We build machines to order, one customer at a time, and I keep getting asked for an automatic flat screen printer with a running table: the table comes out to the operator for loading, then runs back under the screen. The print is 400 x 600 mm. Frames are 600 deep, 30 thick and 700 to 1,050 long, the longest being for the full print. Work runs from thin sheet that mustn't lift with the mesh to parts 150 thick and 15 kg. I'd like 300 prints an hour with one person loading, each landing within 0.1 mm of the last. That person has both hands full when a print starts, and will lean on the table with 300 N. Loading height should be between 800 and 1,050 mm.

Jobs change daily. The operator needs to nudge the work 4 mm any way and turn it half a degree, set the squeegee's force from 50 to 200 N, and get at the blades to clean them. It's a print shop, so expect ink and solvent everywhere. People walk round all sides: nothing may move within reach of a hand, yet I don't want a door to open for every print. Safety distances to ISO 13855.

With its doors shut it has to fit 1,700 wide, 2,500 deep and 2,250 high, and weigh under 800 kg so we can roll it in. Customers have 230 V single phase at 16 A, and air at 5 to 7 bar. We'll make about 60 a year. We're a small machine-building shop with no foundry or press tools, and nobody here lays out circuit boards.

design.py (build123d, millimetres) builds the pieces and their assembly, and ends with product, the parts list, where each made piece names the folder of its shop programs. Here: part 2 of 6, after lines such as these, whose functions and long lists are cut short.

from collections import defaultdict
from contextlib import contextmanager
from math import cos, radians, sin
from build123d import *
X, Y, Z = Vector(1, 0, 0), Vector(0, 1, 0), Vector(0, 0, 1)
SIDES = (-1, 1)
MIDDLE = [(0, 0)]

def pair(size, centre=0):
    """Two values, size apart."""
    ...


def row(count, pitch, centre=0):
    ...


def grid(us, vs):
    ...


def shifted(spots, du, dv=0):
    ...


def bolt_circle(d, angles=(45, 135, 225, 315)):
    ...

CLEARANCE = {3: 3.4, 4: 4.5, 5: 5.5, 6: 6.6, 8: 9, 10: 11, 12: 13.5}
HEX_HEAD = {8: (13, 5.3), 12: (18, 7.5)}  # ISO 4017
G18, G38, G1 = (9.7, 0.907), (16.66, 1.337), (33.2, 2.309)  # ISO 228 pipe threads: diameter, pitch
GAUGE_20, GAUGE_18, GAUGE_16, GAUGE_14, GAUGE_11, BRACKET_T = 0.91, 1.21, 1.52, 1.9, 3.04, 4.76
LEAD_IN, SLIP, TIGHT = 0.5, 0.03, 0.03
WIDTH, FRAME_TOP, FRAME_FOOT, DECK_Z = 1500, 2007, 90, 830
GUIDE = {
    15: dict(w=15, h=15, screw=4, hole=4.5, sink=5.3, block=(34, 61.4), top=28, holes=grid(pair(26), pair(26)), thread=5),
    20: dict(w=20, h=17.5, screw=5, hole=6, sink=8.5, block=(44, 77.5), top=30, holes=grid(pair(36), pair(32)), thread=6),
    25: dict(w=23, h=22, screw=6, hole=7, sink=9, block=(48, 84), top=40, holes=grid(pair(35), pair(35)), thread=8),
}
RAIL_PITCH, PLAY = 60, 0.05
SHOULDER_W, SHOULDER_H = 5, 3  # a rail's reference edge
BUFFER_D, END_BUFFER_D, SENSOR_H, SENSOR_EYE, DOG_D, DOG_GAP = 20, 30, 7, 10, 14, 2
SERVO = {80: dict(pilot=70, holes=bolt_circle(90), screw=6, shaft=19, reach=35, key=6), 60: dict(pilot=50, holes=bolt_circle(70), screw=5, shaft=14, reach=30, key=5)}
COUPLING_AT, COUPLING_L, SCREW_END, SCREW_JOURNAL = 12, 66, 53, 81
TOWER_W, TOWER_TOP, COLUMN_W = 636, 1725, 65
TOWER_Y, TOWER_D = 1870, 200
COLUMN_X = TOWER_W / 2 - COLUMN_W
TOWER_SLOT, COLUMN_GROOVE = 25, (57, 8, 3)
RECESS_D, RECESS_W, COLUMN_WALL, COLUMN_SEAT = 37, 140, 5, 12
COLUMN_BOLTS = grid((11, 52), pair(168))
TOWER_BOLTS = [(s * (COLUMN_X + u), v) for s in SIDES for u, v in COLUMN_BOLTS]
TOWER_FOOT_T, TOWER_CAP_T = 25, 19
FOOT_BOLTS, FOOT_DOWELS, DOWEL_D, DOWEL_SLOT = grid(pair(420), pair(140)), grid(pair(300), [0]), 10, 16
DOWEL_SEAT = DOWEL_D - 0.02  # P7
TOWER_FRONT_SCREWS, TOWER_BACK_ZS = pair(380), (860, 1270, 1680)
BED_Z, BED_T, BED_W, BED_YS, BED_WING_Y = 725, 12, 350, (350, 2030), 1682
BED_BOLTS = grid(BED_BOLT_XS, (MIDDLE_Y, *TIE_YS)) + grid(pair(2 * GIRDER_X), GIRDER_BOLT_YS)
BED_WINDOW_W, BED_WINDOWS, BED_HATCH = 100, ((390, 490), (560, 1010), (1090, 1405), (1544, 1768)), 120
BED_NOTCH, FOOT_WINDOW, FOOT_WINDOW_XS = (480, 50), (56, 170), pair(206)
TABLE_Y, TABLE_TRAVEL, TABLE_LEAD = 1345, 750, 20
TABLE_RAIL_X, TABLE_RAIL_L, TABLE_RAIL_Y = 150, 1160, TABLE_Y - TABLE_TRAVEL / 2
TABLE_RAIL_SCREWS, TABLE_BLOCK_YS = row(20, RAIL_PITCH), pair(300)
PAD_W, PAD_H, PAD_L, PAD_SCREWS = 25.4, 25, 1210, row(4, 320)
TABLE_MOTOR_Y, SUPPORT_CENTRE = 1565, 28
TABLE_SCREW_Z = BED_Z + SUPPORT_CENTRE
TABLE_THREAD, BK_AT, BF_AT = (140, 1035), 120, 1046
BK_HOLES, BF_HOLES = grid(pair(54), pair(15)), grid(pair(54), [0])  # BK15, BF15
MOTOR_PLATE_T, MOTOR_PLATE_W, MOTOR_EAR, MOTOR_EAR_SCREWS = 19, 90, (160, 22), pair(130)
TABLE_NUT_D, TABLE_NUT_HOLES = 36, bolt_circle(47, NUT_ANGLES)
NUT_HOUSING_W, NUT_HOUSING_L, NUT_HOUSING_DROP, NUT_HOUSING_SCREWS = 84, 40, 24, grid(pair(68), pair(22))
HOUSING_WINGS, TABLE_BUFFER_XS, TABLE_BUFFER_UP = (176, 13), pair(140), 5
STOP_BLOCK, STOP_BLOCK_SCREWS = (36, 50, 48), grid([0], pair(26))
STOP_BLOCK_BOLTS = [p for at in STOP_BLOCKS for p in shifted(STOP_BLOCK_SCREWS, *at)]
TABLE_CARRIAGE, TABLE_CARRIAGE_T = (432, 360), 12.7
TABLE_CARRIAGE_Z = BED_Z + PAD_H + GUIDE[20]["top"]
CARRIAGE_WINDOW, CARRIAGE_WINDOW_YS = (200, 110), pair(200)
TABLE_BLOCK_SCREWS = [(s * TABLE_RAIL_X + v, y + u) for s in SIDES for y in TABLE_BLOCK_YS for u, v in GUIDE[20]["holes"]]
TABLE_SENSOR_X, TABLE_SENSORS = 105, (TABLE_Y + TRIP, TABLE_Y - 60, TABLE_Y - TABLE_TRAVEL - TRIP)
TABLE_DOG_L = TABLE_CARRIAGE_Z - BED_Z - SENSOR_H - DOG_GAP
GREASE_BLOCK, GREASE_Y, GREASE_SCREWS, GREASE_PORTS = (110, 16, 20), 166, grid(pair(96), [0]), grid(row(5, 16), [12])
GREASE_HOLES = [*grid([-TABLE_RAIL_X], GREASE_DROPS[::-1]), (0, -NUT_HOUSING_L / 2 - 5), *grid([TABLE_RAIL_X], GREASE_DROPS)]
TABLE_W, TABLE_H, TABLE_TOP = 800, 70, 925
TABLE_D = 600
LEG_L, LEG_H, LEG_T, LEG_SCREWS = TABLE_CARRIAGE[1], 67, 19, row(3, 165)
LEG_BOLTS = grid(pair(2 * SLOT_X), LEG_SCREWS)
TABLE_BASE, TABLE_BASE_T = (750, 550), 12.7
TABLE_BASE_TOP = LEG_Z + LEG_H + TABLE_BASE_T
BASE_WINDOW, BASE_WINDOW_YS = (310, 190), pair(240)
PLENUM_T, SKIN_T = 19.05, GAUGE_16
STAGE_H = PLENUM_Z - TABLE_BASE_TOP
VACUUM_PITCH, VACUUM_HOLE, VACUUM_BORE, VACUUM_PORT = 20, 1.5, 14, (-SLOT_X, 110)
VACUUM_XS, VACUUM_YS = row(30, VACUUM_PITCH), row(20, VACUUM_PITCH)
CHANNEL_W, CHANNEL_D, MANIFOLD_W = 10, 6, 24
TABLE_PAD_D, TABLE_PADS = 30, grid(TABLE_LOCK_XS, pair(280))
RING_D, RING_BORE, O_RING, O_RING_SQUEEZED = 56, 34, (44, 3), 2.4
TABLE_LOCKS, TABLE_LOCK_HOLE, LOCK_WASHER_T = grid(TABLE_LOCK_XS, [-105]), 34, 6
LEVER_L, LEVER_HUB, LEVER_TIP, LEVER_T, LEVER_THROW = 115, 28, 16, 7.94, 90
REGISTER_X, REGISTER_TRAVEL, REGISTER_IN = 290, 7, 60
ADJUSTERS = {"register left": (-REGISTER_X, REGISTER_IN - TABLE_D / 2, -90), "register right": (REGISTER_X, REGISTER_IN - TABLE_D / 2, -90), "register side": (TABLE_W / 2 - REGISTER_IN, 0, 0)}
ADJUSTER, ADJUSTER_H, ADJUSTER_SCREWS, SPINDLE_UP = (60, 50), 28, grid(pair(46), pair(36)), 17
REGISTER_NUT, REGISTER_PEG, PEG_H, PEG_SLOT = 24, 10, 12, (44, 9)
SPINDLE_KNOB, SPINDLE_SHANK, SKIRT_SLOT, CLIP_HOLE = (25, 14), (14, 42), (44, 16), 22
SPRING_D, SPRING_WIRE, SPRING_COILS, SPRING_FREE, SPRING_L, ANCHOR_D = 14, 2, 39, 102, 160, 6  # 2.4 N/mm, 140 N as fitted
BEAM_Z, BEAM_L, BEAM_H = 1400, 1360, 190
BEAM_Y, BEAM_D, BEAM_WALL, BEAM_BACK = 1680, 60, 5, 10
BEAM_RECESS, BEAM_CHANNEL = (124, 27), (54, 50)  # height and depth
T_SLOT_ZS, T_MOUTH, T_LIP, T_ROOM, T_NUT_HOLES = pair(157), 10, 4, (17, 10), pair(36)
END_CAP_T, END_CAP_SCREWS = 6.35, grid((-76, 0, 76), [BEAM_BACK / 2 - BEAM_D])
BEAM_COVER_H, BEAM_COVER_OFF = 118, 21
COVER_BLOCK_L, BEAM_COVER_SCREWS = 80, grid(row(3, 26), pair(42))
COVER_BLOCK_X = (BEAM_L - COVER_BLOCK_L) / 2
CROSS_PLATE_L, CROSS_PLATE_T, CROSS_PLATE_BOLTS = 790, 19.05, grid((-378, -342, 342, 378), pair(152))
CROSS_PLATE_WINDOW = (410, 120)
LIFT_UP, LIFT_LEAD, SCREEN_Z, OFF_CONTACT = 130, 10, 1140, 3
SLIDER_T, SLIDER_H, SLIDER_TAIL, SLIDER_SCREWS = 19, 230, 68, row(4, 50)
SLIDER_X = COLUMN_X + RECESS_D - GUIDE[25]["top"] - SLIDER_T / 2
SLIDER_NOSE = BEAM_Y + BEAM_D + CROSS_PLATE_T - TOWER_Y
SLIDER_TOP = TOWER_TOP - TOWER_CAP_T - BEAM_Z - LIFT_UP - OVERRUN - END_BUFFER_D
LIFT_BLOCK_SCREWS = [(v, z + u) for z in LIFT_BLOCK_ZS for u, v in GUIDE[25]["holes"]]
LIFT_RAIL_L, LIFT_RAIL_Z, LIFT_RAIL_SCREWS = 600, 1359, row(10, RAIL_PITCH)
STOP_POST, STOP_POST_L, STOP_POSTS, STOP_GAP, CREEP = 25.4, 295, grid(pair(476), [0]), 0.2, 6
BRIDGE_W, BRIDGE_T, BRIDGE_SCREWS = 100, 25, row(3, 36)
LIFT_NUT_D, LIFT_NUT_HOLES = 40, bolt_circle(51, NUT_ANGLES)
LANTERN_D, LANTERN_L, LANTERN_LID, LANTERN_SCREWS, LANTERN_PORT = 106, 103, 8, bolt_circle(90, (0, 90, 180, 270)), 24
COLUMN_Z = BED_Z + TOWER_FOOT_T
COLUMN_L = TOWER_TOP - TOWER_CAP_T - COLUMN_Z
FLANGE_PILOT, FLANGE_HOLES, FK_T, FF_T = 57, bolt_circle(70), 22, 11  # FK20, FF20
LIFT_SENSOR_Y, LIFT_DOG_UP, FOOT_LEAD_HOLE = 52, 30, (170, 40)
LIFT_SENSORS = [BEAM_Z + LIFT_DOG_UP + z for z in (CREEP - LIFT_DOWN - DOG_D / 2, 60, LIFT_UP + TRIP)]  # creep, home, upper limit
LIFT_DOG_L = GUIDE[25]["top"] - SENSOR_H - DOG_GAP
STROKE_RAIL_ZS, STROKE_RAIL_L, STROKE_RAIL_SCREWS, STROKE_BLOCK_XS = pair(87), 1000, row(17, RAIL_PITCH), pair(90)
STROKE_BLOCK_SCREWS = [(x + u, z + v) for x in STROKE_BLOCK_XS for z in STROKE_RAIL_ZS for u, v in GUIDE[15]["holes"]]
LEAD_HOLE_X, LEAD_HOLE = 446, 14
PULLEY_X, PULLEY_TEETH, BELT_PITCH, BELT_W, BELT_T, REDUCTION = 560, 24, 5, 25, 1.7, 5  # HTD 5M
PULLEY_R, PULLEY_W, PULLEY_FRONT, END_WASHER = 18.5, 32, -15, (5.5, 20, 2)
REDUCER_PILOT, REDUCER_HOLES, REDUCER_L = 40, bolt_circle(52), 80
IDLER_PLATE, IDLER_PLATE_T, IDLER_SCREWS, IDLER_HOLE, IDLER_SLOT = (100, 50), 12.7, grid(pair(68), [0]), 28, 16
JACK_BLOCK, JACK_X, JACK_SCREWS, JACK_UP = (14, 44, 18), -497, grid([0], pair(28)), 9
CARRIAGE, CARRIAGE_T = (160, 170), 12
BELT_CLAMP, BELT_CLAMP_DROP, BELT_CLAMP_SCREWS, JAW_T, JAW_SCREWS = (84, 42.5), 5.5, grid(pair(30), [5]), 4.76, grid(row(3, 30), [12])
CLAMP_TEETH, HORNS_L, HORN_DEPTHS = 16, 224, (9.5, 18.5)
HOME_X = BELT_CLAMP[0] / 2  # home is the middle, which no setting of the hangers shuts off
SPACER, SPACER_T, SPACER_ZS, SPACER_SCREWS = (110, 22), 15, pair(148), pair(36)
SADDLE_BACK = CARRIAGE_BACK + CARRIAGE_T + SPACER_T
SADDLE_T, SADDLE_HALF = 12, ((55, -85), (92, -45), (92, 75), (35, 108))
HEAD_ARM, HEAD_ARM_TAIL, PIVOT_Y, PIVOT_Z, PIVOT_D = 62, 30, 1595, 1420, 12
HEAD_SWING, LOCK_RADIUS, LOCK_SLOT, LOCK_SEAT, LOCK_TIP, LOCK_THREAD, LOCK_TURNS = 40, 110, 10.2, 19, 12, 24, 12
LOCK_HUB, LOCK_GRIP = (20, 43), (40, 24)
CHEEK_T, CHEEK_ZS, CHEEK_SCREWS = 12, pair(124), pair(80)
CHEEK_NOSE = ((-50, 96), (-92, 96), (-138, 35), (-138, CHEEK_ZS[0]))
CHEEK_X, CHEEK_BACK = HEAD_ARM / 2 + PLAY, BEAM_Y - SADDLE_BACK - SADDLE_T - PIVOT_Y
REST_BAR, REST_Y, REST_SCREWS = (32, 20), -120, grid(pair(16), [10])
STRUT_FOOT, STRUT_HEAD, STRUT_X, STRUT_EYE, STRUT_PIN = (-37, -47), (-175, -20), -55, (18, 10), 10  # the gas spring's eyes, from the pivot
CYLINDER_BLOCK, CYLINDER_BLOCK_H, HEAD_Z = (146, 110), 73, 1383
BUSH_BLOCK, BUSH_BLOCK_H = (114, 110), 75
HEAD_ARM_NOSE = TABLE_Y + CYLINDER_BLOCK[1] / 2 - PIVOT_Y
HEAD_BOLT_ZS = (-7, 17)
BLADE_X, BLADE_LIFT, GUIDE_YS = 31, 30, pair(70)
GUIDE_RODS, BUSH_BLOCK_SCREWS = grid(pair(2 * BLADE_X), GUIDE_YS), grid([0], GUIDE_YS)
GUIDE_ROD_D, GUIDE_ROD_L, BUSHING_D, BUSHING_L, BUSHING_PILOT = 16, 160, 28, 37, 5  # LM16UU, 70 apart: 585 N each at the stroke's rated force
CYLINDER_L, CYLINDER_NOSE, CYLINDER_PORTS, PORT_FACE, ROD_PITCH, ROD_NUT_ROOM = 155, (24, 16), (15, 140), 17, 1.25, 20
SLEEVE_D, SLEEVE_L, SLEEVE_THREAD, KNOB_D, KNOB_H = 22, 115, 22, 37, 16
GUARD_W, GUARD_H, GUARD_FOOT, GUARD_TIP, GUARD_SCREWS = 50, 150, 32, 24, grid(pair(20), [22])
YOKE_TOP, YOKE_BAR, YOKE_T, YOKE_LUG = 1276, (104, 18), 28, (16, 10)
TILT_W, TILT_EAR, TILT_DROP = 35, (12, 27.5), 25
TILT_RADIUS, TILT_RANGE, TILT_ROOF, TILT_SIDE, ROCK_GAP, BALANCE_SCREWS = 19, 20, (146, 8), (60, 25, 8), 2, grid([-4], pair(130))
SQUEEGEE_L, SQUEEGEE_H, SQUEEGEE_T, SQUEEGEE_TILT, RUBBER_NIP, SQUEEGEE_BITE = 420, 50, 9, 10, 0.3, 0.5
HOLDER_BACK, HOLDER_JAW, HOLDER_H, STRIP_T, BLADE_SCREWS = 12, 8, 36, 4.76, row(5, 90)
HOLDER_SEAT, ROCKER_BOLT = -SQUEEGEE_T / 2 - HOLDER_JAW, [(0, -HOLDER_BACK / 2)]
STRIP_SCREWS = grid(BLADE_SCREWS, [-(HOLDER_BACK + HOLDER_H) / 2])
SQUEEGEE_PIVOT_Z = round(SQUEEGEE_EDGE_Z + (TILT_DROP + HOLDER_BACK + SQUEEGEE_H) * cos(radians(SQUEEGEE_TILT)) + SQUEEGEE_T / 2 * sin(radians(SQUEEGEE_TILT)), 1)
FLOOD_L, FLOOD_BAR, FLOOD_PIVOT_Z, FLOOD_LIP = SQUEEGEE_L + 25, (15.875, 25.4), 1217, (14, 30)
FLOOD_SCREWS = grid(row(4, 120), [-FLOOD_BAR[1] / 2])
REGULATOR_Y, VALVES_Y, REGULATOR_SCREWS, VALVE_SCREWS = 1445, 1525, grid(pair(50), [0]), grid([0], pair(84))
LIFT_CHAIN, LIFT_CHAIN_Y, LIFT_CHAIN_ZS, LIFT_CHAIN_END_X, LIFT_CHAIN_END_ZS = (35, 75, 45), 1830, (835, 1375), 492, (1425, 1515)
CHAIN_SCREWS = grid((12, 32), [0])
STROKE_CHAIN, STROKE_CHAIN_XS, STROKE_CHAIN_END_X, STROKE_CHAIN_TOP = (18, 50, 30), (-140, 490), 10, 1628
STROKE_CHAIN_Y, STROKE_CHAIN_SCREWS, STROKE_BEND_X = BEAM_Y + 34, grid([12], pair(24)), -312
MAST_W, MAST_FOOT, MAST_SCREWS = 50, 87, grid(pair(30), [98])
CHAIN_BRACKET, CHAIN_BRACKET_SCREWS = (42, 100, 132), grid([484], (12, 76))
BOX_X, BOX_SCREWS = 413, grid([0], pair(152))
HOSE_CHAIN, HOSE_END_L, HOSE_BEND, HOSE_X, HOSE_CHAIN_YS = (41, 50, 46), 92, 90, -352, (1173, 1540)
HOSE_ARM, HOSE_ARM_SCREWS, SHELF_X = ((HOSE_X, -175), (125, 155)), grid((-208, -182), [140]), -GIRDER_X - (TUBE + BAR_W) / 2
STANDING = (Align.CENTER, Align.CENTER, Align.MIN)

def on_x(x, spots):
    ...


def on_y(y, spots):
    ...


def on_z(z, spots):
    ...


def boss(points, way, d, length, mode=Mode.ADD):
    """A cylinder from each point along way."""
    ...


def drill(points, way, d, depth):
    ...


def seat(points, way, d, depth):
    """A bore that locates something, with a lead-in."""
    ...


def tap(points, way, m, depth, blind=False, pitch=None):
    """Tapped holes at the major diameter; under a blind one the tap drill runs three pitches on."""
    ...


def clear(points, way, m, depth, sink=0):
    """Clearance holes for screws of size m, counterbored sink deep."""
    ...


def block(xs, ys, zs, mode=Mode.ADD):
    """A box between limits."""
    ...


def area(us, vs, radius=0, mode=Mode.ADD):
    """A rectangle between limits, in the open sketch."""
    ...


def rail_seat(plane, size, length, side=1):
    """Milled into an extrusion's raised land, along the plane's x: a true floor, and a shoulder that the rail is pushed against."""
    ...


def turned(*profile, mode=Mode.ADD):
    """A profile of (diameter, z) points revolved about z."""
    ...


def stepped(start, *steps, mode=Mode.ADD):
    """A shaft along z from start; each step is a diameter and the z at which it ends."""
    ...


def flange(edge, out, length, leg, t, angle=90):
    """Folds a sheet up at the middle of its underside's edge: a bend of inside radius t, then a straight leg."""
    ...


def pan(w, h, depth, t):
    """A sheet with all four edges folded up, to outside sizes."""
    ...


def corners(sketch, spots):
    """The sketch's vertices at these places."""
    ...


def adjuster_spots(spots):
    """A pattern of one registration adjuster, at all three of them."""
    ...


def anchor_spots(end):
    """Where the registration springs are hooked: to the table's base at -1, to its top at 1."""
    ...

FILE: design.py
# ---------------------------------------------------------------- table drive


def make_bed():  # one ground plate ties the table's rails to the tower
    with BuildPart() as part:
        with BuildSketch() as outline:
            area(pair(BED_W), BED_YS)
            area(pair(TOWER_W), (BED_WING_Y, BED_YS[1]))
            area(pair(BED_NOTCH[0]), (BED_YS[1] - BED_NOTCH[1], BED_YS[1]), mode=Mode.SUBTRACT)
            fillet(outline.vertices(), 10)
            for ys in BED_WINDOWS:
                area(pair(BED_WINDOW_W), ys, 6, Mode.SUBTRACT)
            with Locations((0, TOWER_Y)):
                Circle(BED_HATCH / 2, mode=Mode.SUBTRACT)
            with Locations(*grid(FOOT_WINDOW_XS, [TOWER_Y])):
                RectangleRounded(*FOOT_WINDOW, 10, mode=Mode.SUBTRACT)
        extrude(amount=BED_T)
        clear(on_z(0, BED_BOLTS), Z, 10, BED_T)
        clear(on_z(0, shifted(FOOT_BOLTS, 0, TOWER_Y)), Z, 12, BED_T)
        drill(on_z(0, shifted(FOOT_DOWELS, 0, TOWER_Y)), Z, DOWEL_SEAT, BED_T)
        drill(on_z(0, shifted([FOOT_LEAD_HOLE], 0, TOWER_Y)), Z, LEAD_HOLE, BED_T)
        clear(on_z(0, shifted(grid(pair(2 * TABLE_RAIL_X), PAD_SCREWS), 0, TABLE_RAIL_Y)), Z, 6, BED_T)
        tap(on_z(0, shifted(BK_HOLES, 0, TABLE_MOTOR_Y - BK_AT) + shifted(BF_HOLES, 0, TABLE_MOTOR_Y - BF_AT)), Z, 6, BED_T)
        tap(on_z(0, grid(MOTOR_EAR_SCREWS, [TABLE_MOTOR_Y - MOTOR_PLATE_T / 2])), Z, 8, BED_T)
        tap(on_z(0, STOP_BLOCK_BOLTS), Z, 8, BED_T)
        tap(on_z(0, shifted(grid([TABLE_SENSOR_X], TABLE_SENSORS), -SENSOR_EYE)), Z, 3, BED_T)
    return part.part


def make_rail_pad():
    with BuildPart() as part:
        Box(PAD_L, PAD_W, PAD_H, align=STANDING)
        tap(on_z(0, grid(PAD_SCREWS, [0])), Z, 6, 15, blind=True)
        tap(on_z(PAD_H, grid(TABLE_RAIL_SCREWS, [0])), -Z, 5, 10, blind=True)
    return part.part


def make_motor_plate():  # hangs in the bed's window by its ears
    ear_top = MOTOR_EAR[1] - SUPPORT_CENTRE
    with BuildPart() as part:
        with BuildSketch() as outline:
            RectangleRounded(MOTOR_PLATE_W, MOTOR_PLATE_W, 4)
            area(pair(MOTOR_EAR[0]), (-SUPPORT_CENTRE, ear_top))
            fillet(corners(outline, grid(pair(MOTOR_PLATE_W), (-SUPPORT_CENTRE, ear_top))), 5)
        extrude(amount=MOTOR_PLATE_T)
        seat(on_z(0, MIDDLE), Z, SERVO[80]["pilot"], MOTOR_PLATE_T)
        tap(on_z(0, SERVO[80]["holes"]), Z, 6, MOTOR_PLATE_T)
        clear(on_y(ear_top, grid(MOTOR_EAR_SCREWS, [MOTOR_PLATE_T / 2])), -Y, 8, MOTOR_EAR[1])
    return part.part


TABLE_BUFFERS = grid(TABLE_BUFFER_XS, [TABLE_BUFFER_UP])


def make_nut_housing():  # its wings carry the table's buffers, in line with the travel
    top = TABLE_CARRIAGE_Z - TABLE_SCREW_Z
    with BuildPart() as part:
        with BuildSketch() as outline:
            area(pair(NUT_HOUSING_W), (-NUT_HOUSING_DROP, 0), 2)
            area(pair(HOUSING_WINGS[0]), (-HOUSING_WINGS[1], top), 2)
            fillet(corners(outline, grid(pair(NUT_HOUSING_W), [-HOUSING_WINGS[1]])), 8.5)
        extrude(amount=NUT_HOUSING_L)
        seat(on_z(NUT_HOUSING_L, MIDDLE), -Z, TABLE_NUT_D, NUT_HOUSING_L)
        tap(on_z(NUT_HOUSING_L, TABLE_NUT_HOLES), -Z, 6, 13, blind=True)
        tap(on_y(top, shifted(NUT_HOUSING_SCREWS, 0, NUT_HOUSING_L / 2)), -Y, 6, 15, blind=True)
        for z, way in ((0, Z), (NUT_HOUSING_L, -Z)):
            tap(on_z(z, TABLE_BUFFERS), way, 8, 13, blind=True)
    return part.part


def make_stop_block():
    with BuildPart() as part:
        Box(*STOP_BLOCK, align=STANDING)
        clear(on_z(STOP_BLOCK[2], STOP_BLOCK_SCREWS), -Z, 8, STOP_BLOCK[2], sink=9)
    return part.part


def make_table_carriage():
    t = TABLE_CARRIAGE_T
    with BuildPart() as part:
        with BuildSketch():
            RectangleRounded(*TABLE_CARRIAGE, 6)
            with Locations(*grid([0], CARRIAGE_WINDOW_YS)):
                RectangleRounded(*CARRIAGE_WINDOW, 15, mode=Mode.SUBTRACT)
        extrude(amount=t)
        clear(on_z(t, TABLE_BLOCK_SCREWS), -Z, 5, t)
        clear(on_z(t, NUT_HOUSING_SCREWS + [(TABLE_SENSOR_X, 0)]), -Z, 6, t)
        clear(on_z(t, LEG_BOLTS), -Z, 8, t)
        tap(on_z(0, [VACUUM_PORT]), Z, G38[0], t)
        tap(on_z(0, HOSE_ARM_SCREWS), Z, 5, t)
        tap(on_z(0, shifted(GREASE_SCREWS, 0, GREASE_Y)), Z, 4, t)
        drill(on_z(0, GREASE_HOLES), Z, 9, t)
    return part.part


def make_hose_arm():  # takes the hose chain's moving end
    start = HOSE_CHAIN_YS[1] - TABLE_Y
    with BuildPart() as part:
        with BuildSketch() as outline:
            area(*HOSE_ARM)
            area(pair(HOSE_CHAIN[1], HOSE_X), (HOSE_ARM[1][0], start + HOSE_CHAIN[2]))
            fillet(outline.vertices(), 5)
        extrude(amount=BRACKET_T)
        clear(on_z(0, HOSE_ARM_SCREWS), Z, 5, BRACKET_T)
        tap(on_z(0, [(HOSE_X + v, start + u) for u, v in CHAIN_SCREWS]), Z, 4, BRACKET_T)
    return part.part


def leg(bored):
    with BuildPart() as part:
        with BuildSketch():
            area(pair(LEG_L), (0, LEG_H))
        extrude(amount=LEG_T)
        tap(on_y(0, grid(LEG_SCREWS, [LEG_T / 2])), Y, 8, 20, blind=True)
        tap(on_y(LEG_H, grid(LEG_SCREWS, [LEG_T / 2])), -Y, 8, 20, blind=True)
        if bored:
            drill([(VACUUM_PORT[1], 0, LEG_T / 2)], Y, VACUUM_BORE, LEG_H)
    return part.part


def make_table_leg():
    return leg(bored=False)


def make_vacuum_leg():
    return leg(bored=True)


def dog(length):
    """The steel target of an axis's proximity sensors."""
    with BuildPart() as part:
        Cylinder(DOG_D / 2, length, align=STANDING)
        chamfer(part.edges().filter_by(GeomType.CIRCLE), 0.5)
        tap(on_z(length, MIDDLE), -Z, 6, 15, blind=True)
    return part.part


def make_table_dog():
    return dog(TABLE_DOG_L)


def make_lift_dog():
    return dog(LIFT_DOG_L)


# ---------------------------------------------------------------- vacuum table and its registration stage


def make_table_base():
    t = TABLE_BASE_T
    with BuildPart() as part:
        with BuildSketch():
            RectangleRounded(*TABLE_BASE, 20)
            with Locations(*grid([0], BASE_WINDOW_YS)):
                RectangleRounded(*BASE_WINDOW, 20, mode=Mode.SUBTRACT)
        extrude(amount=t)
        clear(on_z(0, LEG_BOLTS), Z, 8, t)
        drill(on_z(0, [VACUUM_PORT]), Z, VACUUM_BORE, t)
        drill(on_z(0, TABLE_LOCKS), Z, TABLE_LOCK_HOLE, t)
        drill(on_z(0, adjuster_spots([(-ADJUSTER[0] / 2 - 3, 0)])), Z, CLIP_HOLE, t)  # for fitting the spindles' clips
        tap(on_z(0, TABLE_PADS + anchor_spots(-1)), Z, 6, t)
        tap(on_z(0, adjuster_spots(ADJUSTER_SCREWS)), Z, 5, t)
    return part.part


def make_plenum():  # a channel lies under each row of the skin's holes
    with BuildPart() as part:
        with BuildSketch():
            RectangleRounded(TABLE_W - 8, TABLE_D - 8, 5)
        extrude(amount=PLENUM_T)
        with BuildSketch(Plane.XY.offset(PLENUM_T)):
            with Locations(*grid([0], VACUUM_YS)):
                SlotCenterToCenter(2 * VACUUM_XS[-1], CHANNEL_W)
            with Locations((VACUUM_PORT[0], 0)):
                Rectangle(MANIFOLD_W, 2 * VACUUM_YS[-1])
        extrude(amount=-CHANNEL_D, mode=Mode.SUBTRACT)
        with BuildSketch():
            for x, y, turn in ADJUSTERS.values():
                with Locations((x, y)):
                    SlotOverall(PEG_SLOT[0], REGISTER_PEG, rotation=turn + 90)
        extrude(amount=PEG_SLOT[1], mode=Mode.SUBTRACT)
        drill(on_z(0, [VACUUM_PORT]), Z, VACUUM_BORE, PLENUM_T)
        tap(on_z(0, TABLE_LOCKS), Z, 8, PLENUM_T)
        tap(on_z(0, anchor_spots(1)), Z, 6, 12, blind=True)
    return part.part


def make_table_skin():
    """Drawn face down, as it is folded; its skirt hides the registration stage."""
    spindle = TABLE_TOP - TABLE_BASE_TOP - SPINDLE_UP
    with BuildPart() as part:
        pan(TABLE_W, TABLE_D, TABLE_H, SKIN_T)
        with BuildSketch(Plane.XZ.offset(-TABLE_D / 2)):
            with Locations(*grid(pair(2 * REGISTER_X), [spindle])):
                SlotOverall(*SKIRT_SLOT)
        extrude(amount=SKIN_T, mode=Mode.SUBTRACT)
        with BuildSketch(Plane.YZ.offset(TABLE_W / 2)):
            with Locations((0, spindle)):
                SlotOverall(*SKIRT_SLOT)
        extrude(amount=-SKIN_T, mode=Mode.SUBTRACT)
        drill(on_z(0, grid(VACUUM_XS, VACUUM_YS)), Z, VACUUM_HOLE, SKIN_T)
    return part.part


def make_table_pad():
    with BuildPart() as part:
        Cylinder(TABLE_PAD_D / 2, STAGE_H, align=STANDING)
        chamfer(part.edges().filter_by(GeomType.CIRCLE), 1)
        clear(on_z(STAGE_H, MIDDLE), -Z, 6, STAGE_H, sink=12)
    return part.part


def make_vacuum_ring():  # its O-ring slides under the plenum
    seat = STAGE_H - O_RING_SQUEEZED
    with BuildPart() as part:
        stepped(0, (RING_D, seat), (O_RING[0], STAGE_H - 0.4))
        drill(on_z(0, MIDDLE), Z, RING_BORE, STAGE_H)
    return part.part


def make_adjuster_housing():
    with BuildPart() as part:
        with BuildSketch():
            RectangleRounded(*ADJUSTER, 3)
            RectangleRounded(REGISTER_NUT + 2 * REGISTER_TRAVEL, REGISTER_NUT, 5, mode=Mode.SUBTRACT)
        extrude(amount=ADJUSTER_H)
        clear(on_z(ADJUSTER_H, ADJUSTER_SCREWS), -Z, 5, ADJUSTER_H, sink=8)
        drill([(ADJUSTER[0] / 2, 0, SPINDLE_UP)], -X, 11, ADJUSTER[0] / 2)
        drill([(-ADJUSTER[0] / 2, 0, SPINDLE_UP)], X, 8, ADJUSTER[0] / 2)
    return part.part


def make_adjuster_nut():  # its peg runs in a slot of the plenum
    with BuildPart() as part:
        with BuildSketch():
            RectangleRounded(REGISTER_NUT, REGISTER_NUT - 2 * PLAY, 5.5)
        extrude(amount=ADJUSTER_H)
        boss(on_z(ADJUSTER_H, MIDDLE), Z, REGISTER_PEG - 2 * PLAY, PEG_H)
        tap([(-REGISTER_NUT / 2, 0, SPINDLE_UP - PLAY)], X, 10, REGISTER_NUT)  # M10 x 1
    return part.part


SPINDLE_THREAD = pair(REGISTER_NUT + 2 * REGISTER_TRAVEL - 4)


def make_adjuster_spindle():
    """Journals of 8 and 11, an M10 x 1 thread between them, a groove for a DIN 6799 clip and a knurled knob."""
    end = ADJUSTER[0] / 2
    shank = end + SPINDLE_SHANK[1]
    with BuildPart() as part:
        stepped(-end - 4, (8 - PLAY, -end - 0.8), (6, -end - PLAY), (8 - PLAY, SPINDLE_THREAD[0]), (10, SPINDLE_THREAD[1]), (8.5, SPINDLE_THREAD[1] + 2.5),
                (11 - PLAY, end + PLAY), (SPINDLE_SHANK[0], shank), (SPINDLE_KNOB[0], shank + SPINDLE_KNOB[1]))
        rims = part.edges().filter_by(GeomType.CIRCLE).sort_by(Axis.Z)
        chamfer([rims[0], rims[-1]], 0.5)
    return part.part


def make_register_spring():  # keeps the table's top on one flank of peg and thread
    with BuildPart() as part:
        with BuildSketch():
            Circle(SPRING_D / 2)
            Circle(SPRING_D / 2 - SPRING_WIRE, mode=Mode.SUBTRACT)
        extrude(amount=SPRING_L)
    return part.part


def make_lock_lever():  # sits on a table lock's hexagon and reaches out under the skirt
    half = ((LEVER_HUB / 2, -LEVER_HUB / 2), (LEVER_HUB / 2, LEVER_HUB / 2), (LEVER_TIP / 2, LEVER_L))
    with BuildPart() as part:
        with BuildSketch() as outline:
            Polygon(*half, *[(-x, y) for x, y in reversed(half)], align=None)
            ends = outline.vertices().group_by(Axis.Y)
            fillet(ends[0] + ends[-1], 6)
            RegularPolygon(HEX_HEAD[8][0] / 2 + 0.1, 6, major_radius=False, mode=Mode.SUBTRACT)
        extrude(amount=LEVER_T)
        tap([(0, -LEVER_HUB / 2, LEVER_T / 2)], Y, 4, LEVER_HUB / 2)
    return part.part


# ---------------------------------------------------------------- tower


def column(side):
    """An extruded column; the rail lies in the recess of its inner face, at x = 0."""
    inner, outer = RECESS_D + COLUMN_WALL, COLUMN_W - COLUMN_WALL
    with BuildPart() as part:
        with BuildSketch():
            area((0, COLUMN_W), pair(TOWER_D), 1.5)
            area((-RECESS_D, RECESS_D), pair(RECESS_W), 2, Mode.SUBTRACT)
            area((RECESS_D - SHOULDER_H, RECESS_D), pair(GUIDE[25]["w"] + 2 * SHOULDER_W))
            area((RECESS_D + COLUMN_SEAT, outer), pair(36), 2, Mode.SUBTRACT)
            for s in SIDES:
                area((inner, outer), (s * 23, s * RECESS_W / 2), 2, Mode.SUBTRACT)
                area((21, inner), (s * (RECESS_W / 2 + COLUMN_WALL), s * (TOWER_D / 2 - COLUMN_WALL)), 2, Mode.SUBTRACT)
                area(pair(COLUMN_GROOVE[1], COLUMN_GROOVE[0]), pair(2 * COLUMN_GROOVE[2], s * TOWER_D / 2), 1, Mode.SUBTRACT)
        extrude(amount=COLUMN_L)
        rail_seat(Plane((RECESS_D, 0, LIFT_RAIL_Z - COLUMN_Z), x_dir=Z, z_dir=-X), 25, LIFT_RAIL_L, side)
        tap(on_z(0, COLUMN_BOLTS), Z, 8, 22, blind=True)
        tap(on_z(COLUMN_L, COLUMN_BOLTS), -Z, 8, 22, blind=True)
        tap(on_x(RECESS_D, shifted(grid([0], [LIFT_RAIL_Z + z for z in LIFT_RAIL_SCREWS]), 0, -COLUMN_Z)), X, 6, COLUMN_SEAT)
        tap(on_y(side * TOWER_D / 2, shifted(grid([COLUMN_W / 2], TOWER_BACK_ZS), 0, -COLUMN_Z)), Y * -side, 4, COLUMN_WALL)
        if side > 0:
            tap(on_x(RECESS_D, shifted(grid([LIFT_SENSOR_Y], LIFT_SENSORS), 0, -COLUMN_Z - SENSOR_EYE)), X, 3, COLUMN_WALL)
            tap(on_x(COLUMN_W, [(LIFT_CHAIN_Y - TOWER_Y + v, LIFT_CHAIN_ZS[0] - COLUMN_Z + u) for u, v in CHAIN_SCREWS]), -X, 4, COLUMN_WALL)
    return part.part


def make_left_column():
    return column(-1)


def make_right_column():
    return column(1)


def make_tower_foot():  # one dowel places it, and the other clocks it in a slot
    t = TOWER_FOOT_T
    with BuildPart() as part:
        with BuildSketch():
            RectangleRounded(TOWER_W, TOWER_D, 1.5)
            with Locations(FOOT_DOWELS[1]):
                SlotOverall(DOWEL_SLOT, DOWEL_D + PLAY, mode=Mode.SUBTRACT)
        extrude(amount=t)
        seat(on_z(t, MIDDLE), -Z, FLANGE_PILOT, t)
        clear(on_z(0, TOWER_BOLTS + STOP_POSTS), Z, 8, t, sink=9)
        clear(on_z(t, LANTERN_SCREWS), -Z, 6, t, sink=7)
        tap(on_z(t, FLANGE_HOLES), -Z, 6, 15, blind=True)
        tap(on_z(0, FOOT_BOLTS), Z, 12, t)
        seat(on_z(0, FOOT_DOWELS[:1]), Z, DOWEL_D + SLIP, t)
        drill(on_z(0, [FOOT_LEAD_HOLE]), Z, LEAD_HOLE, t)
        tap(on_y(-TOWER_D / 2, grid(TOWER_FRONT_SCREWS, [t / 2])), Y, 4, 9, blind=True)
    return part.part


def make_tower_cap():
    t = TOWER_CAP_T
    with BuildPart() as part:
        with BuildSketch():
            RectangleRounded(TOWER_W, TOWER_D, 1.5)
        extrude(amount=t)
        seat(on_z(0, MIDDLE), Z, FLANGE_PILOT, 10)
        tap(on_z(0, FLANGE_HOLES), Z, 6, t)
        clear(on_z(t, TOWER_BOLTS), -Z, 8, t, sink=9)
        tap(on_y(-TOWER_D / 2, grid(TOWER_FRONT_SCREWS, [t / 2])), Y, 4, 9, blind=True)
    return part.part


TOWER_FRONT_HOLES = grid(TOWER_FRONT_SCREWS, (-TOWER_FOOT_T / 2, COLUMN_L + TOWER_CAP_T / 2))


def make_tower_front():
    """Leaves a slot beside each column for the slider plates."""
    t = GAUGE_18
    flat_w = 2 * (COLUMN_X - TOWER_SLOT) - 4 * t
    with BuildPart() as part:
        with BuildSketch():
            area(pair(flat_w), (2 - TOWER_FOOT_T, COLUMN_L + TOWER_CAP_T))
        extrude(amount=t)
        for s in SIDES:
            flange((s * flat_w / 2, COLUMN_L / 2, 0), X * s, COLUMN_L - 4, 13, t)
        clear(on_z(0, TOWER_FRONT_HOLES), Z, 4, t)
    return part.part


TOWER_BACK_HOLES = shifted(grid(pair(TOWER_W - COLUMN_W), TOWER_BACK_ZS), 0, -DECK_Z)


def make_tower_back():
    with BuildPart() as part:
        with BuildSketch():
            area(pair(TOWER_W - 30), (-20, TOWER_TOP - DECK_Z), 3)
        extrude(amount=GAUGE_20)
        clear(on_z(0, TOWER_BACK_HOLES), Z, 4, GAUGE_20)
    return part.part


def make_lantern():  # centres the lift motor on the fixed bearing's pilot
    with BuildPart() as part:
        Cylinder(LANTERN_D / 2, LANTERN_L, align=STANDING)
        stepped(0, (SERVO[80]["pilot"], LANTERN_L - LANTERN_LID), (FLANGE_PILOT, LANTERN_L), mode=Mode.SUBTRACT)
        rims = part.edges().filter_by(GeomType.CIRCLE).group_by(Axis.Z)
        chamfer(rims[0] + rims[-1], 0.5)
        tap(on_z(0, SERVO[80]["holes"]), Z, 6, 15, blind=True)
        tap(on_z(LANTERN_L, LANTERN_SCREWS), -Z, 6, 15, blind=True)
        drill([(0, LANTERN_D / 2, COUPLING_AT + 12)], -Y, LANTERN_PORT, LANTERN_D / 2)  # reaches the coupling's clamp screw
    return part.part


def make_stop_post():  # its screw stops a slider plate before the screen holder can reach the table
    with BuildPart() as part:
        Box(STOP_POST, STOP_POST, STOP_POST_L, align=STANDING)
        tap(on_z(0, MIDDLE), Z, 8, 22, blind=True)
        tap(on_z(STOP_POST_L, MIDDLE), -Z, 12, 30, blind=True)
    return part.part


def make_slider_plate():
    step = -SLIDER_TAIL + 20
    with BuildPart() as part:
        with BuildSketch() as outline:
            area((SLIDER_NOSE, 0), pair(BEAM_H))
            area((step, SLIDER_TAIL), (-SLIDER_H / 2, SLIDER_TOP), 4)
            fillet(corners(outline, grid([step], pair(BEAM_H))), 10)
        extrude(amount=SLIDER_T)
        clear(on_z(0, LIFT_BLOCK_SCREWS + [(LIFT_SENSOR_Y, LIFT_DOG_UP)]), Z, 6, SLIDER_T)
        clear(on_z(0, grid(BRIDGE_SCREWS, [0])), Z, 8, SLIDER_T)
        tap(on_x(SLIDER_NOSE, grid(SLIDER_SCREWS, [SLIDER_T / 2])), X, 8, 23, blind=True)
        tap([(0, SLIDER_TOP, SLIDER_T / 2)], -Y, 8, 13, blind=True)
    return part.part

def make_nut_bridge():
    half = SLIDER_X - SLIDER_T / 2
    with BuildPart() as part:
        with BuildSketch():
            Rectangle(2 * half, BRIDGE_W)
        extrude(amount=BRIDGE_T)
        seat(on_z(0, MIDDLE), Z, LIFT_NUT_D, BRIDGE_T)
        tap(on_z(0, LIFT_NUT_HOLES), Z, 6, 16, blind=True)
        for s in SIDES:
            tap(on_x(s * half, grid(BRIDGE_SCREWS, [BRIDGE_T / 2])), X * -s, 8, 19, blind=True)
    return part.part


def make_cross_plate():
    with BuildPart() as part:
        with BuildSketch():
            RectangleRounded(CROSS_PLATE_L, BEAM_H, 4)
            RectangleRounded(*CROSS_PLATE_WINDOW, 20, mode=Mode.SUBTRACT)
        extrude(amount=CROSS_PLATE_T)
        clear(on_z(CROSS_PLATE_T, grid(pair(2 * SLIDER_X), SLIDER_SCREWS)), -Z, 8, CROSS_PLATE_T, sink=9)
        clear(on_z(0, CROSS_PLATE_BOLTS), Z, 8, CROSS_PLATE_T)
    return part.part


# ---------------------------------------------------------------- beam and carriage


def make_beam():
    """An extrusion along x with its face at z = 0: T-slots for the hangers, a recess for the rails, a channel for the belt."""
    ledge, back = -BEAM_RECESS[1], -BEAM_D
    with BuildPart() as part:
        with BuildSketch(Plane.YZ):
            area(pair(BEAM_H), (back, 0), 2)
            for height, depth in (BEAM_RECESS, BEAM_CHANNEL):
                area(pair(height), pair(2 * depth), 1, Mode.SUBTRACT)
            for s, z in zip(SIDES, T_SLOT_ZS):
                area(pair(T_MOUTH, z), (-T_LIP, 0), mode=Mode.SUBTRACT)
                area(pair(T_ROOM[0], z), (-T_LIP - T_ROOM[1], -T_LIP), 0.5, Mode.SUBTRACT)
                area((s * (BEAM_RECESS[0] / 2 + BEAM_WALL), s * (BEAM_H / 2 - BEAM_WALL)), (back + BEAM_BACK, -T_LIP - T_ROOM[1] - 4), 1.5, Mode.SUBTRACT)
                area((s * (BEAM_CHANNEL[0] / 2 + BEAM_WALL), s * BEAM_RECESS[0] / 2), (back + BEAM_WALL, ledge - BEAM_BACK), 2, Mode.SUBTRACT)
            for z in STROKE_RAIL_ZS:
                area(pair(GUIDE[15]["w"] + 2 * SHOULDER_W, z), (ledge, ledge + SHOULDER_H))
        extrude(amount=BEAM_L / 2, both=True)
        for z in STROKE_RAIL_ZS:
            rail_seat(Plane((0, z, ledge), x_dir=X, z_dir=Z), 15, STROKE_RAIL_L)
        tap(on_z(ledge, grid(STROKE_RAIL_SCREWS, STROKE_RAIL_ZS)), -Z, 4, BEAM_BACK)
        tap(on_z(ledge + SHOULDER_H, grid(pair(2 * COVER_BLOCK_X), STROKE_RAIL_ZS)), -Z, 6, BEAM_BACK + SHOULDER_H)
        tap(on_z(back, CROSS_PLATE_BOLTS), Z, 8, BEAM_BACK)
        tap(on_z(back, shifted(IDLER_SCREWS, -PULLEY_X)), Z, 6, BEAM_BACK)
        tap(on_z(back, shifted(JACK_SCREWS, JACK_X) + CHAIN_BRACKET_SCREWS), Z, 5, BEAM_BACK)
        tap(on_z(back, shifted(BOX_SCREWS, BOX_X)), Z, 4, BEAM_BACK)
        tap([(HOME_X + SENSOR_EYE, 0, back)], Z, 3, BEAM_BACK)
        for x, d in ((-PULLEY_X, IDLER_HOLE), (LEAD_HOLE_X, LEAD_HOLE)):
            drill([(x, 0, back)], Z, d, BEAM_BACK)
        seat([(PULLEY_X, 0, back)], Z, REDUCER_PILOT, BEAM_BACK)
        clear(on_z(back, shifted(REDUCER_HOLES, PULLEY_X)), Z, 5, BEAM_BACK)
        tap(on_y(BEAM_H / 2, [(STROKE_CHAIN_XS[1] - u, BEAM_Y - STROKE_CHAIN_Y + v) for u, v in STROKE_CHAIN_SCREWS]), -Y, 4, BEAM_WALL)
        for s in SIDES:
            tap(on_x(s * BEAM_L / 2, END_CAP_SCREWS), X * -s, 4, 12, blind=True)
    return part.part


def make_beam_end_cap():
    with BuildPart() as part:
        with BuildSketch():
            area(pair(BEAM_H), (-BEAM_D, 0), 2)
        extrude(amount=END_CAP_T)
        clear(on_z(0, END_CAP_SCREWS), Z, 4, END_CAP_T)
    return part.part


def make_cover_block():
    """Holds the cover strip clear of the hangers and the carriage."""
    h = BEAM_RECESS[1] - SHOULDER_H + BEAM_COVER_OFF
    with BuildPart() as part:
        with BuildSketch():
            RectangleRounded(COVER_BLOCK_L, BEAM_COVER_H, 2)
        extrude(amount=h)
        clear(on_z(h, grid([0], STROKE_RAIL_ZS)), -Z, 6, h, sink=8)
        tap(on_z(h, BEAM_COVER_SCREWS), -Z, 5, 11, blind=True)
    return part.part


def make_beam_cover():
    with BuildPart() as part:
        with BuildSketch():
            RectangleRounded(BEAM_L + 2 * END_CAP_T, BEAM_COVER_H, 2)
        extrude(amount=GAUGE_11)
        for s in SIDES:
            clear(on_z(0, shifted(BEAM_COVER_SCREWS, s * COVER_BLOCK_X)), Z, 5, GAUGE_11)
    return part.part


def make_idler_plate():  # slides to tension the belt
    with BuildPart() as part:
        with BuildSketch():
            RectangleRounded(*IDLER_PLATE, 3)
            with Locations(*IDLER_SCREWS):
                SlotOverall(IDLER_SLOT, 7, mode=Mode.SUBTRACT)
        extrude(amount=IDLER_PLATE_T)
        clear(on_z(0, MIDDLE), Z, 8, IDLER_PLATE_T)
    return part.part


def make_idler_axle():
    length = BEAM_D + PULLEY_FRONT - 0.5
    with BuildPart() as part:
        stepped(0, (18, BEAM_D + PULLEY_FRONT - PULLEY_W), (11.98, length))
        rims = part.edges().filter_by(GeomType.CIRCLE).sort_by(Axis.Z)
        chamfer([rims[0], rims[-1]], 0.5)
        tap(on_z(0, MIDDLE), Z, 8, 15, blind=True)
        tap(on_z(length, MIDDLE), -Z, 5, 12, blind=True)
    return part.part


def make_jack_block():
    with BuildPart() as part:
        Box(*JACK_BLOCK, align=STANDING)
        clear(on_z(0, JACK_SCREWS), Z, 5, JACK_BLOCK[2])
        tap([(-JACK_BLOCK[0] / 2, 0, JACK_UP)], X, 6, JACK_BLOCK[0])
    return part.part


def make_carriage_plate():
    with BuildPart() as part:
        with BuildSketch():
            RectangleRounded(*CARRIAGE, 3)
        extrude(amount=CARRIAGE_T)
        clear(on_z(CARRIAGE_T, STROKE_BLOCK_SCREWS), -Z, 4, CARRIAGE_T, sink=4.2)
        clear(on_z(CARRIAGE_T, BELT_CLAMP_SCREWS), -Z, 5, CARRIAGE_T, sink=5.5)
        tap(on_z(0, grid(SPACER_SCREWS, SPACER_ZS)), Z, 8, CARRIAGE_T)
    return part.part


def make_belt_clamp():  # grips eight teeth of each belt end, and is the steel target of the stroke's home sensor
    length, reach = BELT_CLAMP
    with BuildPart() as part:
        block(pair(length), (0, reach), (-BELT_CLAMP_DROP, PULLEY_R))
        block(pair(length), (0, 16), (PULLEY_R, PULLEY_R + BELT_T))
        with BuildSketch(Plane.XY.offset(PULLEY_R)):
            with Locations(*grid(row(CLAMP_TEETH, BELT_PITCH), [reach])):
                SlotOverall(2 * BELT_W, 3.4, rotation=90)
        extrude(amount=-2.2, mode=Mode.SUBTRACT)
        clear(on_z(-BELT_CLAMP_DROP, JAW_SCREWS), Z, 4, BELT_CLAMP_DROP + PULLEY_R + BELT_T)
        tap(on_y(0, BELT_CLAMP_SCREWS), Y, 5, 12, blind=True)
    return part.part


def make_belt_jaw():  # its horns trip the hangers' limit sensors 6 before the buffers touch
    with BuildPart() as part:
        with BuildSketch():
            area(pair(BELT_CLAMP[0]), (1, BELT_CLAMP[1]), 2)
            area(pair(HORNS_L), HORN_DEPTHS, 2)
        extrude(amount=JAW_T)
        tap(on_z(0, JAW_SCREWS), Z, 4, JAW_T)
    return part.part


def make_saddle_spacer():
    """Reaches past the cover strip, above it or below."""
    with BuildPart() as part:
        Box(*SPACER, SPACER_T, align=STANDING)
        clear(on_z(0, grid(SPACER_SCREWS, [0])), Z, 8, SPACER_T)
    return part.part


SADDLE_CHEEK_SCREWS = shifted(grid(pair(2 * CHEEK_X + CHEEK_T), CHEEK_SCREWS), 0, PIVOT_Z - BEAM_Z)


def make_saddle():
    with BuildPart() as part:
        with BuildSketch() as outline:
            Polygon(*SADDLE_HALF, *[(-x, z) for x, z in reversed(SADDLE_HALF)], align=None)
            fillet(outline.vertices(), 4)
        extrude(amount=SADDLE_T)
        clear(on_z(SADDLE_T, grid(SPACER_SCREWS, SPACER_ZS)), -Z, 8, SADDLE_T, sink=3)
        clear(on_z(0, SADDLE_CHEEK_SCREWS), Z, 6, SADDLE_T, sink=6.5)
        tap(on_z(0, MAST_SCREWS), Z, 5, SADDLE_T)
    return part.part


def make_chain_mast():  # takes the stroke chain's moving end
    t = BRACKET_T
    top = STROKE_CHAIN_TOP - BEAM_Z
    shelf = STROKE_CHAIN_Y - BEAM_Y + SADDLE_BACK
    with BuildPart() as part:
        with BuildSketch():
            area(pair(MAST_W), (MAST_FOOT, top - 2 * t))
        extrude(amount=t)
        flange((0, top - 2 * t, 0), Y, MAST_W, shelf + STROKE_CHAIN[1] / 2 - 2 * t, t)
        clear(on_z(0, MAST_SCREWS), Z, 5, t)
        tap(on_y(top, shifted(STROKE_CHAIN_SCREWS, -STROKE_CHAIN_END_X, shelf)), -Y, 4, t)
    return part.part


CHAIN_BRACKET_X = LIFT_CHAIN_END_X + LIFT_CHAIN[0] / 2 + BRACKET_T


def make_chain_bracket():  # takes the lift chain's moving end
    t = BRACKET_T
    foot, height, reach = CHAIN_BRACKET
    with BuildPart() as part:
        with BuildSketch():
            area((2 * t, foot), (BEAM_H / 2 - height, BEAM_H / 2))
        extrude(amount=t)
        flange((2 * t, (BEAM_H - height) / 2, 0), -X, height, reach - 2 * t, t)
        clear(on_z(0, [(CHAIN_BRACKET_X - x, z) for x, z in CHAIN_BRACKET_SCREWS]), Z, 5, t)
        tap(on_x(0, shifted(CHAIN_SCREWS, LIFT_CHAIN_END_ZS[0] - BEAM_Z, LIFT_CHAIN_Y - BEAM_Y - BEAM_D)), X, 4, t)
    return part.part


# ---------------------------------------------------------------- print head


CHEEK_REST_SCREWS = shifted(REST_SCREWS, REST_Y, CHEEK_ZS[0])


def make_right_cheek():
    """The lock knob's cone draws into a 90 degree seat at either end of the slot, and leaves no play."""
    with BuildPart() as part:
        with BuildSketch() as outline:
            Polygon(*grid([CHEEK_BACK], CHEEK_ZS), *CHEEK_NOSE, align=None)
            fillet(corners(outline, CHEEK_NOSE), 10)
            with BuildLine(mode=Mode.PRIVATE) as swing:
                CenterArc((0, 0), LOCK_RADIUS, 180 - HEAD_SWING, HEAD_SWING)
            SlotArc(swing.edge(), LOCK_SLOT, mode=Mode.SUBTRACT)
        extrude(amount=CHEEK_T)
        for z, way in ((0, Z), (CHEEK_T, -Z)):
            seat(on_z(z, MIDDLE), way, PIVOT_D, CHEEK_T)
        with Locations(*on_z(CHEEK_T, bolt_circle(2 * LOCK_RADIUS, (180, 180 - HEAD_SWING)))):
            CounterSinkHole(4, LOCK_SEAT / 2, counter_sink_angle=90)
        clear(on_z(0, CHEEK_REST_SCREWS), Z, 6, CHEEK_T)
        tap(on_z(0, [STRUT_FOOT]), Z, 6, CHEEK_T)
        tap(on_x(CHEEK_BACK, grid(CHEEK_SCREWS, [CHEEK_T / 2])), -X, 6, 17, blind=True)
    return part.part


def make_left_cheek():
    right = make_right_cheek()
    with BuildPart() as part:
        add(right)
        mirror(about=Plane.YZ, mode=Mode.REPLACE)
    return part.part


def make_rest_bar():  # ties the cheeks; the lowered head lies on its screw
    with BuildPart() as part:
        Box(2 * CHEEK_X, *REST_BAR, align=STANDING)
        tap(on_z(0, MIDDLE), Z, 8, REST_BAR[1])
        for s in SIDES:
            tap(on_x(s * CHEEK_X, REST_SCREWS), X * -s, 6, 15, blind=True)
    return part.part


STRUT_JOURNAL = STRUT_EYE[1] + 0.2


def strut_post(seat_x):
    """Carries an eye of the gas spring, clear of the left cheek."""
    with BuildPart() as part:
        stepped(STRUT_X + STRUT_JOURNAL / 2 + seat_x, (STRUT_EYE[0], 0), (STRUT_PIN - PLAY, STRUT_JOURNAL))
        rims = part.edges().filter_by(GeomType.CIRCLE).sort_by(Axis.Z)
        chamfer([rims[0], rims[-1]], 0.3)
        clear(on_z(STRUT_JOURNAL, MIDDLE), -Z, 6, -STRUT_X)
    return part.part


def make_cheek_post():
    return strut_post(CHEEK_X + CHEEK_T)


def make_arm_post():
    return strut_post(HEAD_ARM / 2)


def make_lock_knob():
    """An M10 thread, its undercut, the cone, a long hub and a knurled grip."""
    (hub, hub_l), (grip, grip_l) = LOCK_HUB, LOCK_GRIP
    with BuildPart() as part:
        turned((0, -LOCK_THREAD), (10, -LOCK_THREAD), (10, -3), (7.8, -3), (7.8, 0), (LOCK_TIP, 0), (hub, (hub - LOCK_TIP) / 2),
               (hub, hub_l - 6), (grip, hub_l), (grip, hub_l + grip_l), (0, hub_l + grip_l))
        rims = part.edges().filter_by(GeomType.CIRCLE).sort_by(Axis.Z)
        chamfer([rims[0], rims[-1]], 1)
    return part.part


def make_head_arm():  # drawn about its pivot
    half = HEAD_ARM / 2
    with BuildPart() as part:
        with BuildSketch() as outline:
            area((HEAD_ARM_NOSE, HEAD_ARM_TAIL), pair(HEAD_ARM))
            fillet(corners(outline, grid([HEAD_ARM_TAIL], pair(HEAD_ARM))), 15)
        extrude(amount=half, both=True)
        for s in SIDES:
            seat(on_z(s * half, MIDDLE), Z * -s, PIVOT_D, HEAD_ARM)
            tap([(-LOCK_RADIUS, 0, s * half)], Z * -s, 10, 19, blind=True)
        tap(on_x(HEAD_ARM_NOSE, grid(HEAD_BOLT_ZS, [0])), X, 10, 24, blind=True)
        tap(on_z(-half, [STRUT_HEAD]), Z, 6, 17, blind=True)
        tap(on_y(half, [(y - PIVOT_Y + v, u) for y, spots in ((REGULATOR_Y, REGULATOR_SCREWS), (VALVES_Y, VALVE_SCREWS)) for u, v in spots]), -Y, 4, 10, blind=True)
    return part.part


PIVOT_GRIP = 2 * (CHEEK_X + CHEEK_T)


def make_pivot_pin():
    with BuildPart() as part:
        stepped(-5, (19, 0), (PIVOT_D - SLIP, PIVOT_GRIP - 1), (7.8, PIVOT_GRIP + 2), (10, PIVOT_GRIP + 16))
        rims = part.edges().filter_by(GeomType.CIRCLE).sort_by(Axis.Z)
        chamfer([rims[0], rims[-1]], 1)
    return part.part


def make_cylinder_block():
    h, front = CYLINDER_BLOCK_H, -CYLINDER_BLOCK[1] / 2
    with BuildPart() as part:
        with BuildSketch() as outline:
            Rectangle(*CYLINDER_BLOCK)
            chamfer(outline.vertices(), 10)
        extrude(amount=h)
        seat(on_z(0, GUIDE_RODS), Z, BUSHING_D + SLIP, h - 5)
        drill(on_z(0, grid(pair(2 * BLADE_X), [0])), Z, CYLINDER_NOSE[0] - 2, h)
        tap(on_z(h, grid(pair(2 * BLADE_X), [0])), -Z, CYLINDER_NOSE[0], CYLINDER_NOSE[1] + 4)  # M24 x 2
        tap(on_z(0, BUSH_BLOCK_SCREWS), Z, 8, 16, blind=True)
        tap(on_z(h, shifted(GUARD_SCREWS, 0, front)), -Z, 5, 11, blind=True)
        clear(on_y(front, shifted(grid([0], HEAD_BOLT_ZS), 0, PIVOT_Z - HEAD_Z)), Y, 10, CYLINDER_BLOCK[1], sink=11)
    return part.part


def make_bush_block():
    with BuildPart() as part:
        with BuildSketch():
            RectangleRounded(*BUSH_BLOCK, 6)
        extrude(amount=BUSH_BLOCK_H)
        for z, way in ((0, Z), (BUSH_BLOCK_H, -Z)):
            seat(on_z(z, GUIDE_RODS), way, BUSHING_D + SLIP, BUSH_BLOCK_H)
        drill(on_z(0, grid(pair(2 * BLADE_X), [0])), Z, ROD_NUT_ROOM, BUSH_BLOCK_H)
        clear(on_z(0, BUSH_BLOCK_SCREWS), Z, 8, BUSH_BLOCK_H, sink=9)
    return part.part


def make_head_guard():
    """Stands before the two cylinders and their switches."""
    t = BRACKET_T
    half = ((GUARD_W / 2, 2 * t), (GUARD_W / 2, GUARD_H - 45), (GUARD_TIP / 2, GUARD_H))
    with BuildPart() as part:
        with BuildSketch() as outline:
            Polygon(*half, *[(-x, z) for x, z in reversed(half)], align=None)
            fillet(outline.vertices().group_by(Axis.Y)[-1], 10)
        extrude(amount=t)
        flange((0, 2 * t, 0), -Y, GUARD_W, GUARD_FOOT - 2 * t, t)
        clear(on_y(0, GUARD_SCREWS), Y, 5, t)
    return part.part


def make_stop_sleeve():
    """Screws down the tail rod and lands on the cylinder: it sets the blade's depth."""
    with BuildPart() as part:
        Cylinder(SLEEVE_D / 2, SLEEVE_L, align=STANDING)
        chamfer(part.edges().filter_by(GeomType.CIRCLE), 0.5)
        drill(on_z(0, MIDDLE), Z, 13, SLEEVE_L - SLEEVE_THREAD)
        tap(on_z(SLEEVE_L, MIDDLE), -Z, 10, SLEEVE_THREAD)  # M10 x 1.25
    return part.part


def make_depth_knob():
    """Knurled; it jams the stop sleeve."""
    with BuildPart() as part:
        Cylinder(KNOB_D / 2, KNOB_H, align=STANDING)
        chamfer(part.edges().filter_by(GeomType.CIRCLE), 1.5)
        tap(on_z(0, MIDDLE), Z, 10, KNOB_H)  # M10 x 1.25
    return part.part


def yoke(pivot_z):
    """The guide rods are pressed through its bar; the tilt block's ear lies against its lug."""
    pivot, lug = pivot_z - YOKE_TOP, (TILT_EAR[0] / 2, TILT_EAR[0] / 2 + YOKE_LUG[0])
    with BuildPart() as part:
        with BuildSketch() as outline:
            area(pair(YOKE_BAR[0]), (-YOKE_BAR[1], 0))
            area(lug, (pivot - YOKE_LUG[1], 0))
            fillet(corners(outline, grid(lug, [-YOKE_BAR[1]])), 4.2)
            chamfer(outline.vertices().group_by(Axis.Y)[0], 4)
        extrude(amount=YOKE_T / 2, both=True)
        tap(on_y(0, MIDDLE), -Y, 10, YOKE_BAR[1] + 5)  # M10 x 1.25
        seat(on_y(0, grid(GUIDE_YS, [0])), -Y, GUIDE_ROD_D - TIGHT, YOKE_BAR[1])
        tap([(lug[0], pivot, 0)], X, 10, YOKE_LUG[0])
        tap([(lug[0], pivot + TILT_RADIUS, 0)], X, 8, YOKE_LUG[0])
    return part.part


def make_squeegee_yoke():
    return yoke(SQUEEGEE_PIVOT_Z)


def make_flood_yoke():
    return yoke(FLOOD_PIVOT_Z)


def make_tilt_block():
    """Two screws clamp its ear at the blade's angle; the blade rocks on a bolt in its side, and two screws in its roof set it level."""
    roof, outside = (ROCK_GAP, ROCK_GAP + TILT_ROOF[1]), Plane.XY.offset(HOLDER_SEAT - TILT_SIDE[2])
    with BuildPart() as part:
        for width, heights, thick, root in ((TILT_EAR[0], (roof[0], TILT_DROP + TILT_EAR[1]), TILT_W, roof[1]), (TILT_SIDE[0], (-TILT_SIDE[1], roof[1]), TILT_SIDE[2], roof[0])):
            with BuildSketch(mode=Mode.PRIVATE) as outline:
                area(pair(TILT_ROOF[0]), roof)
                area(pair(width), heights, 3)
                fillet(corners(outline, grid(pair(width), [root])), 5)
            extrude(outside * outline.sketch, thick)
        with BuildSketch(Plane((0, TILT_DROP, 0), x_dir=Y, z_dir=X)):
            with BuildLine(mode=Mode.PRIVATE) as swing:
                CenterArc((0, 0), TILT_RADIUS, -TILT_RANGE, 2 * TILT_RANGE)
            SlotArc(swing.edge(), CLEARANCE[8])
        extrude(amount=TILT_EAR[0] / 2, both=True, mode=Mode.SUBTRACT)
        clear([(-TILT_EAR[0] / 2, TILT_DROP, 0)], X, 10, TILT_EAR[0])
        clear(on_z(HOLDER_SEAT, ROCKER_BOLT), -Z, 6, TILT_SIDE[2])
        tap(on_y(roof[0], [(v, u) for u, v in BALANCE_SCREWS]), Y, 5, TILT_ROOF[1])
    return part.part


HOLDER_FACE = SQUEEGEE_T / 2 - RUBBER_NIP


def make_squeegee_holder():
    with BuildPart() as part:
        with BuildSketch(Plane.XZ):
            area((HOLDER_SEAT, HOLDER_FACE), (-HOLDER_BACK, 0))
            area((HOLDER_SEAT, -SQUEEGEE_T / 2), (-HOLDER_H, 0))
        extrude(amount=SQUEEGEE_L / 2, both=True)
        tap(on_x(HOLDER_SEAT, ROCKER_BOLT), X, 6, HOLDER_FACE - HOLDER_SEAT)
        tap(on_x(HOLDER_SEAT, STRIP_SCREWS), X, 5, HOLDER_JAW)
    return part.part


def make_squeegee_strip():
    with BuildPart() as part:
        with BuildSketch():
            area(pair(SQUEEGEE_L), (-HOLDER_H, -0.5), 2)
        extrude(amount=STRIP_T)
        clear(on_z(0, STRIP_SCREWS), Z, 5, STRIP_T)
    return part.part


def make_flood_bar():
    w, h = FLOOD_BAR
    with BuildPart() as part:
        block(pair(w), pair(FLOOD_L), (-h, 0))
        tap(on_x(-w / 2, ROCKER_BOLT), X, 6, w)
        tap(on_x(-w / 2, FLOOD_SCREWS), X, 5, w)
    return part.part


def make_flood_blade():
    t = GAUGE_16
    lip, angle = FLOOD_LIP
    knee = SCREEN_Z - FLOOD_PIVOT_Z + TILT_DROP + round(lip * cos(radians(angle)) + 2 * t * sin(radians(angle)))
    with BuildPart() as part:
        with BuildSketch():
            area(pair(FLOOD_L), (knee, -2))
        extrude(amount=t)
        flange((0, knee, 0), -Y, FLOOD_L, lip, t, angle)
        clear(on_z(0, FLOOD_SCREWS), Z, 5, t)
    return part.part
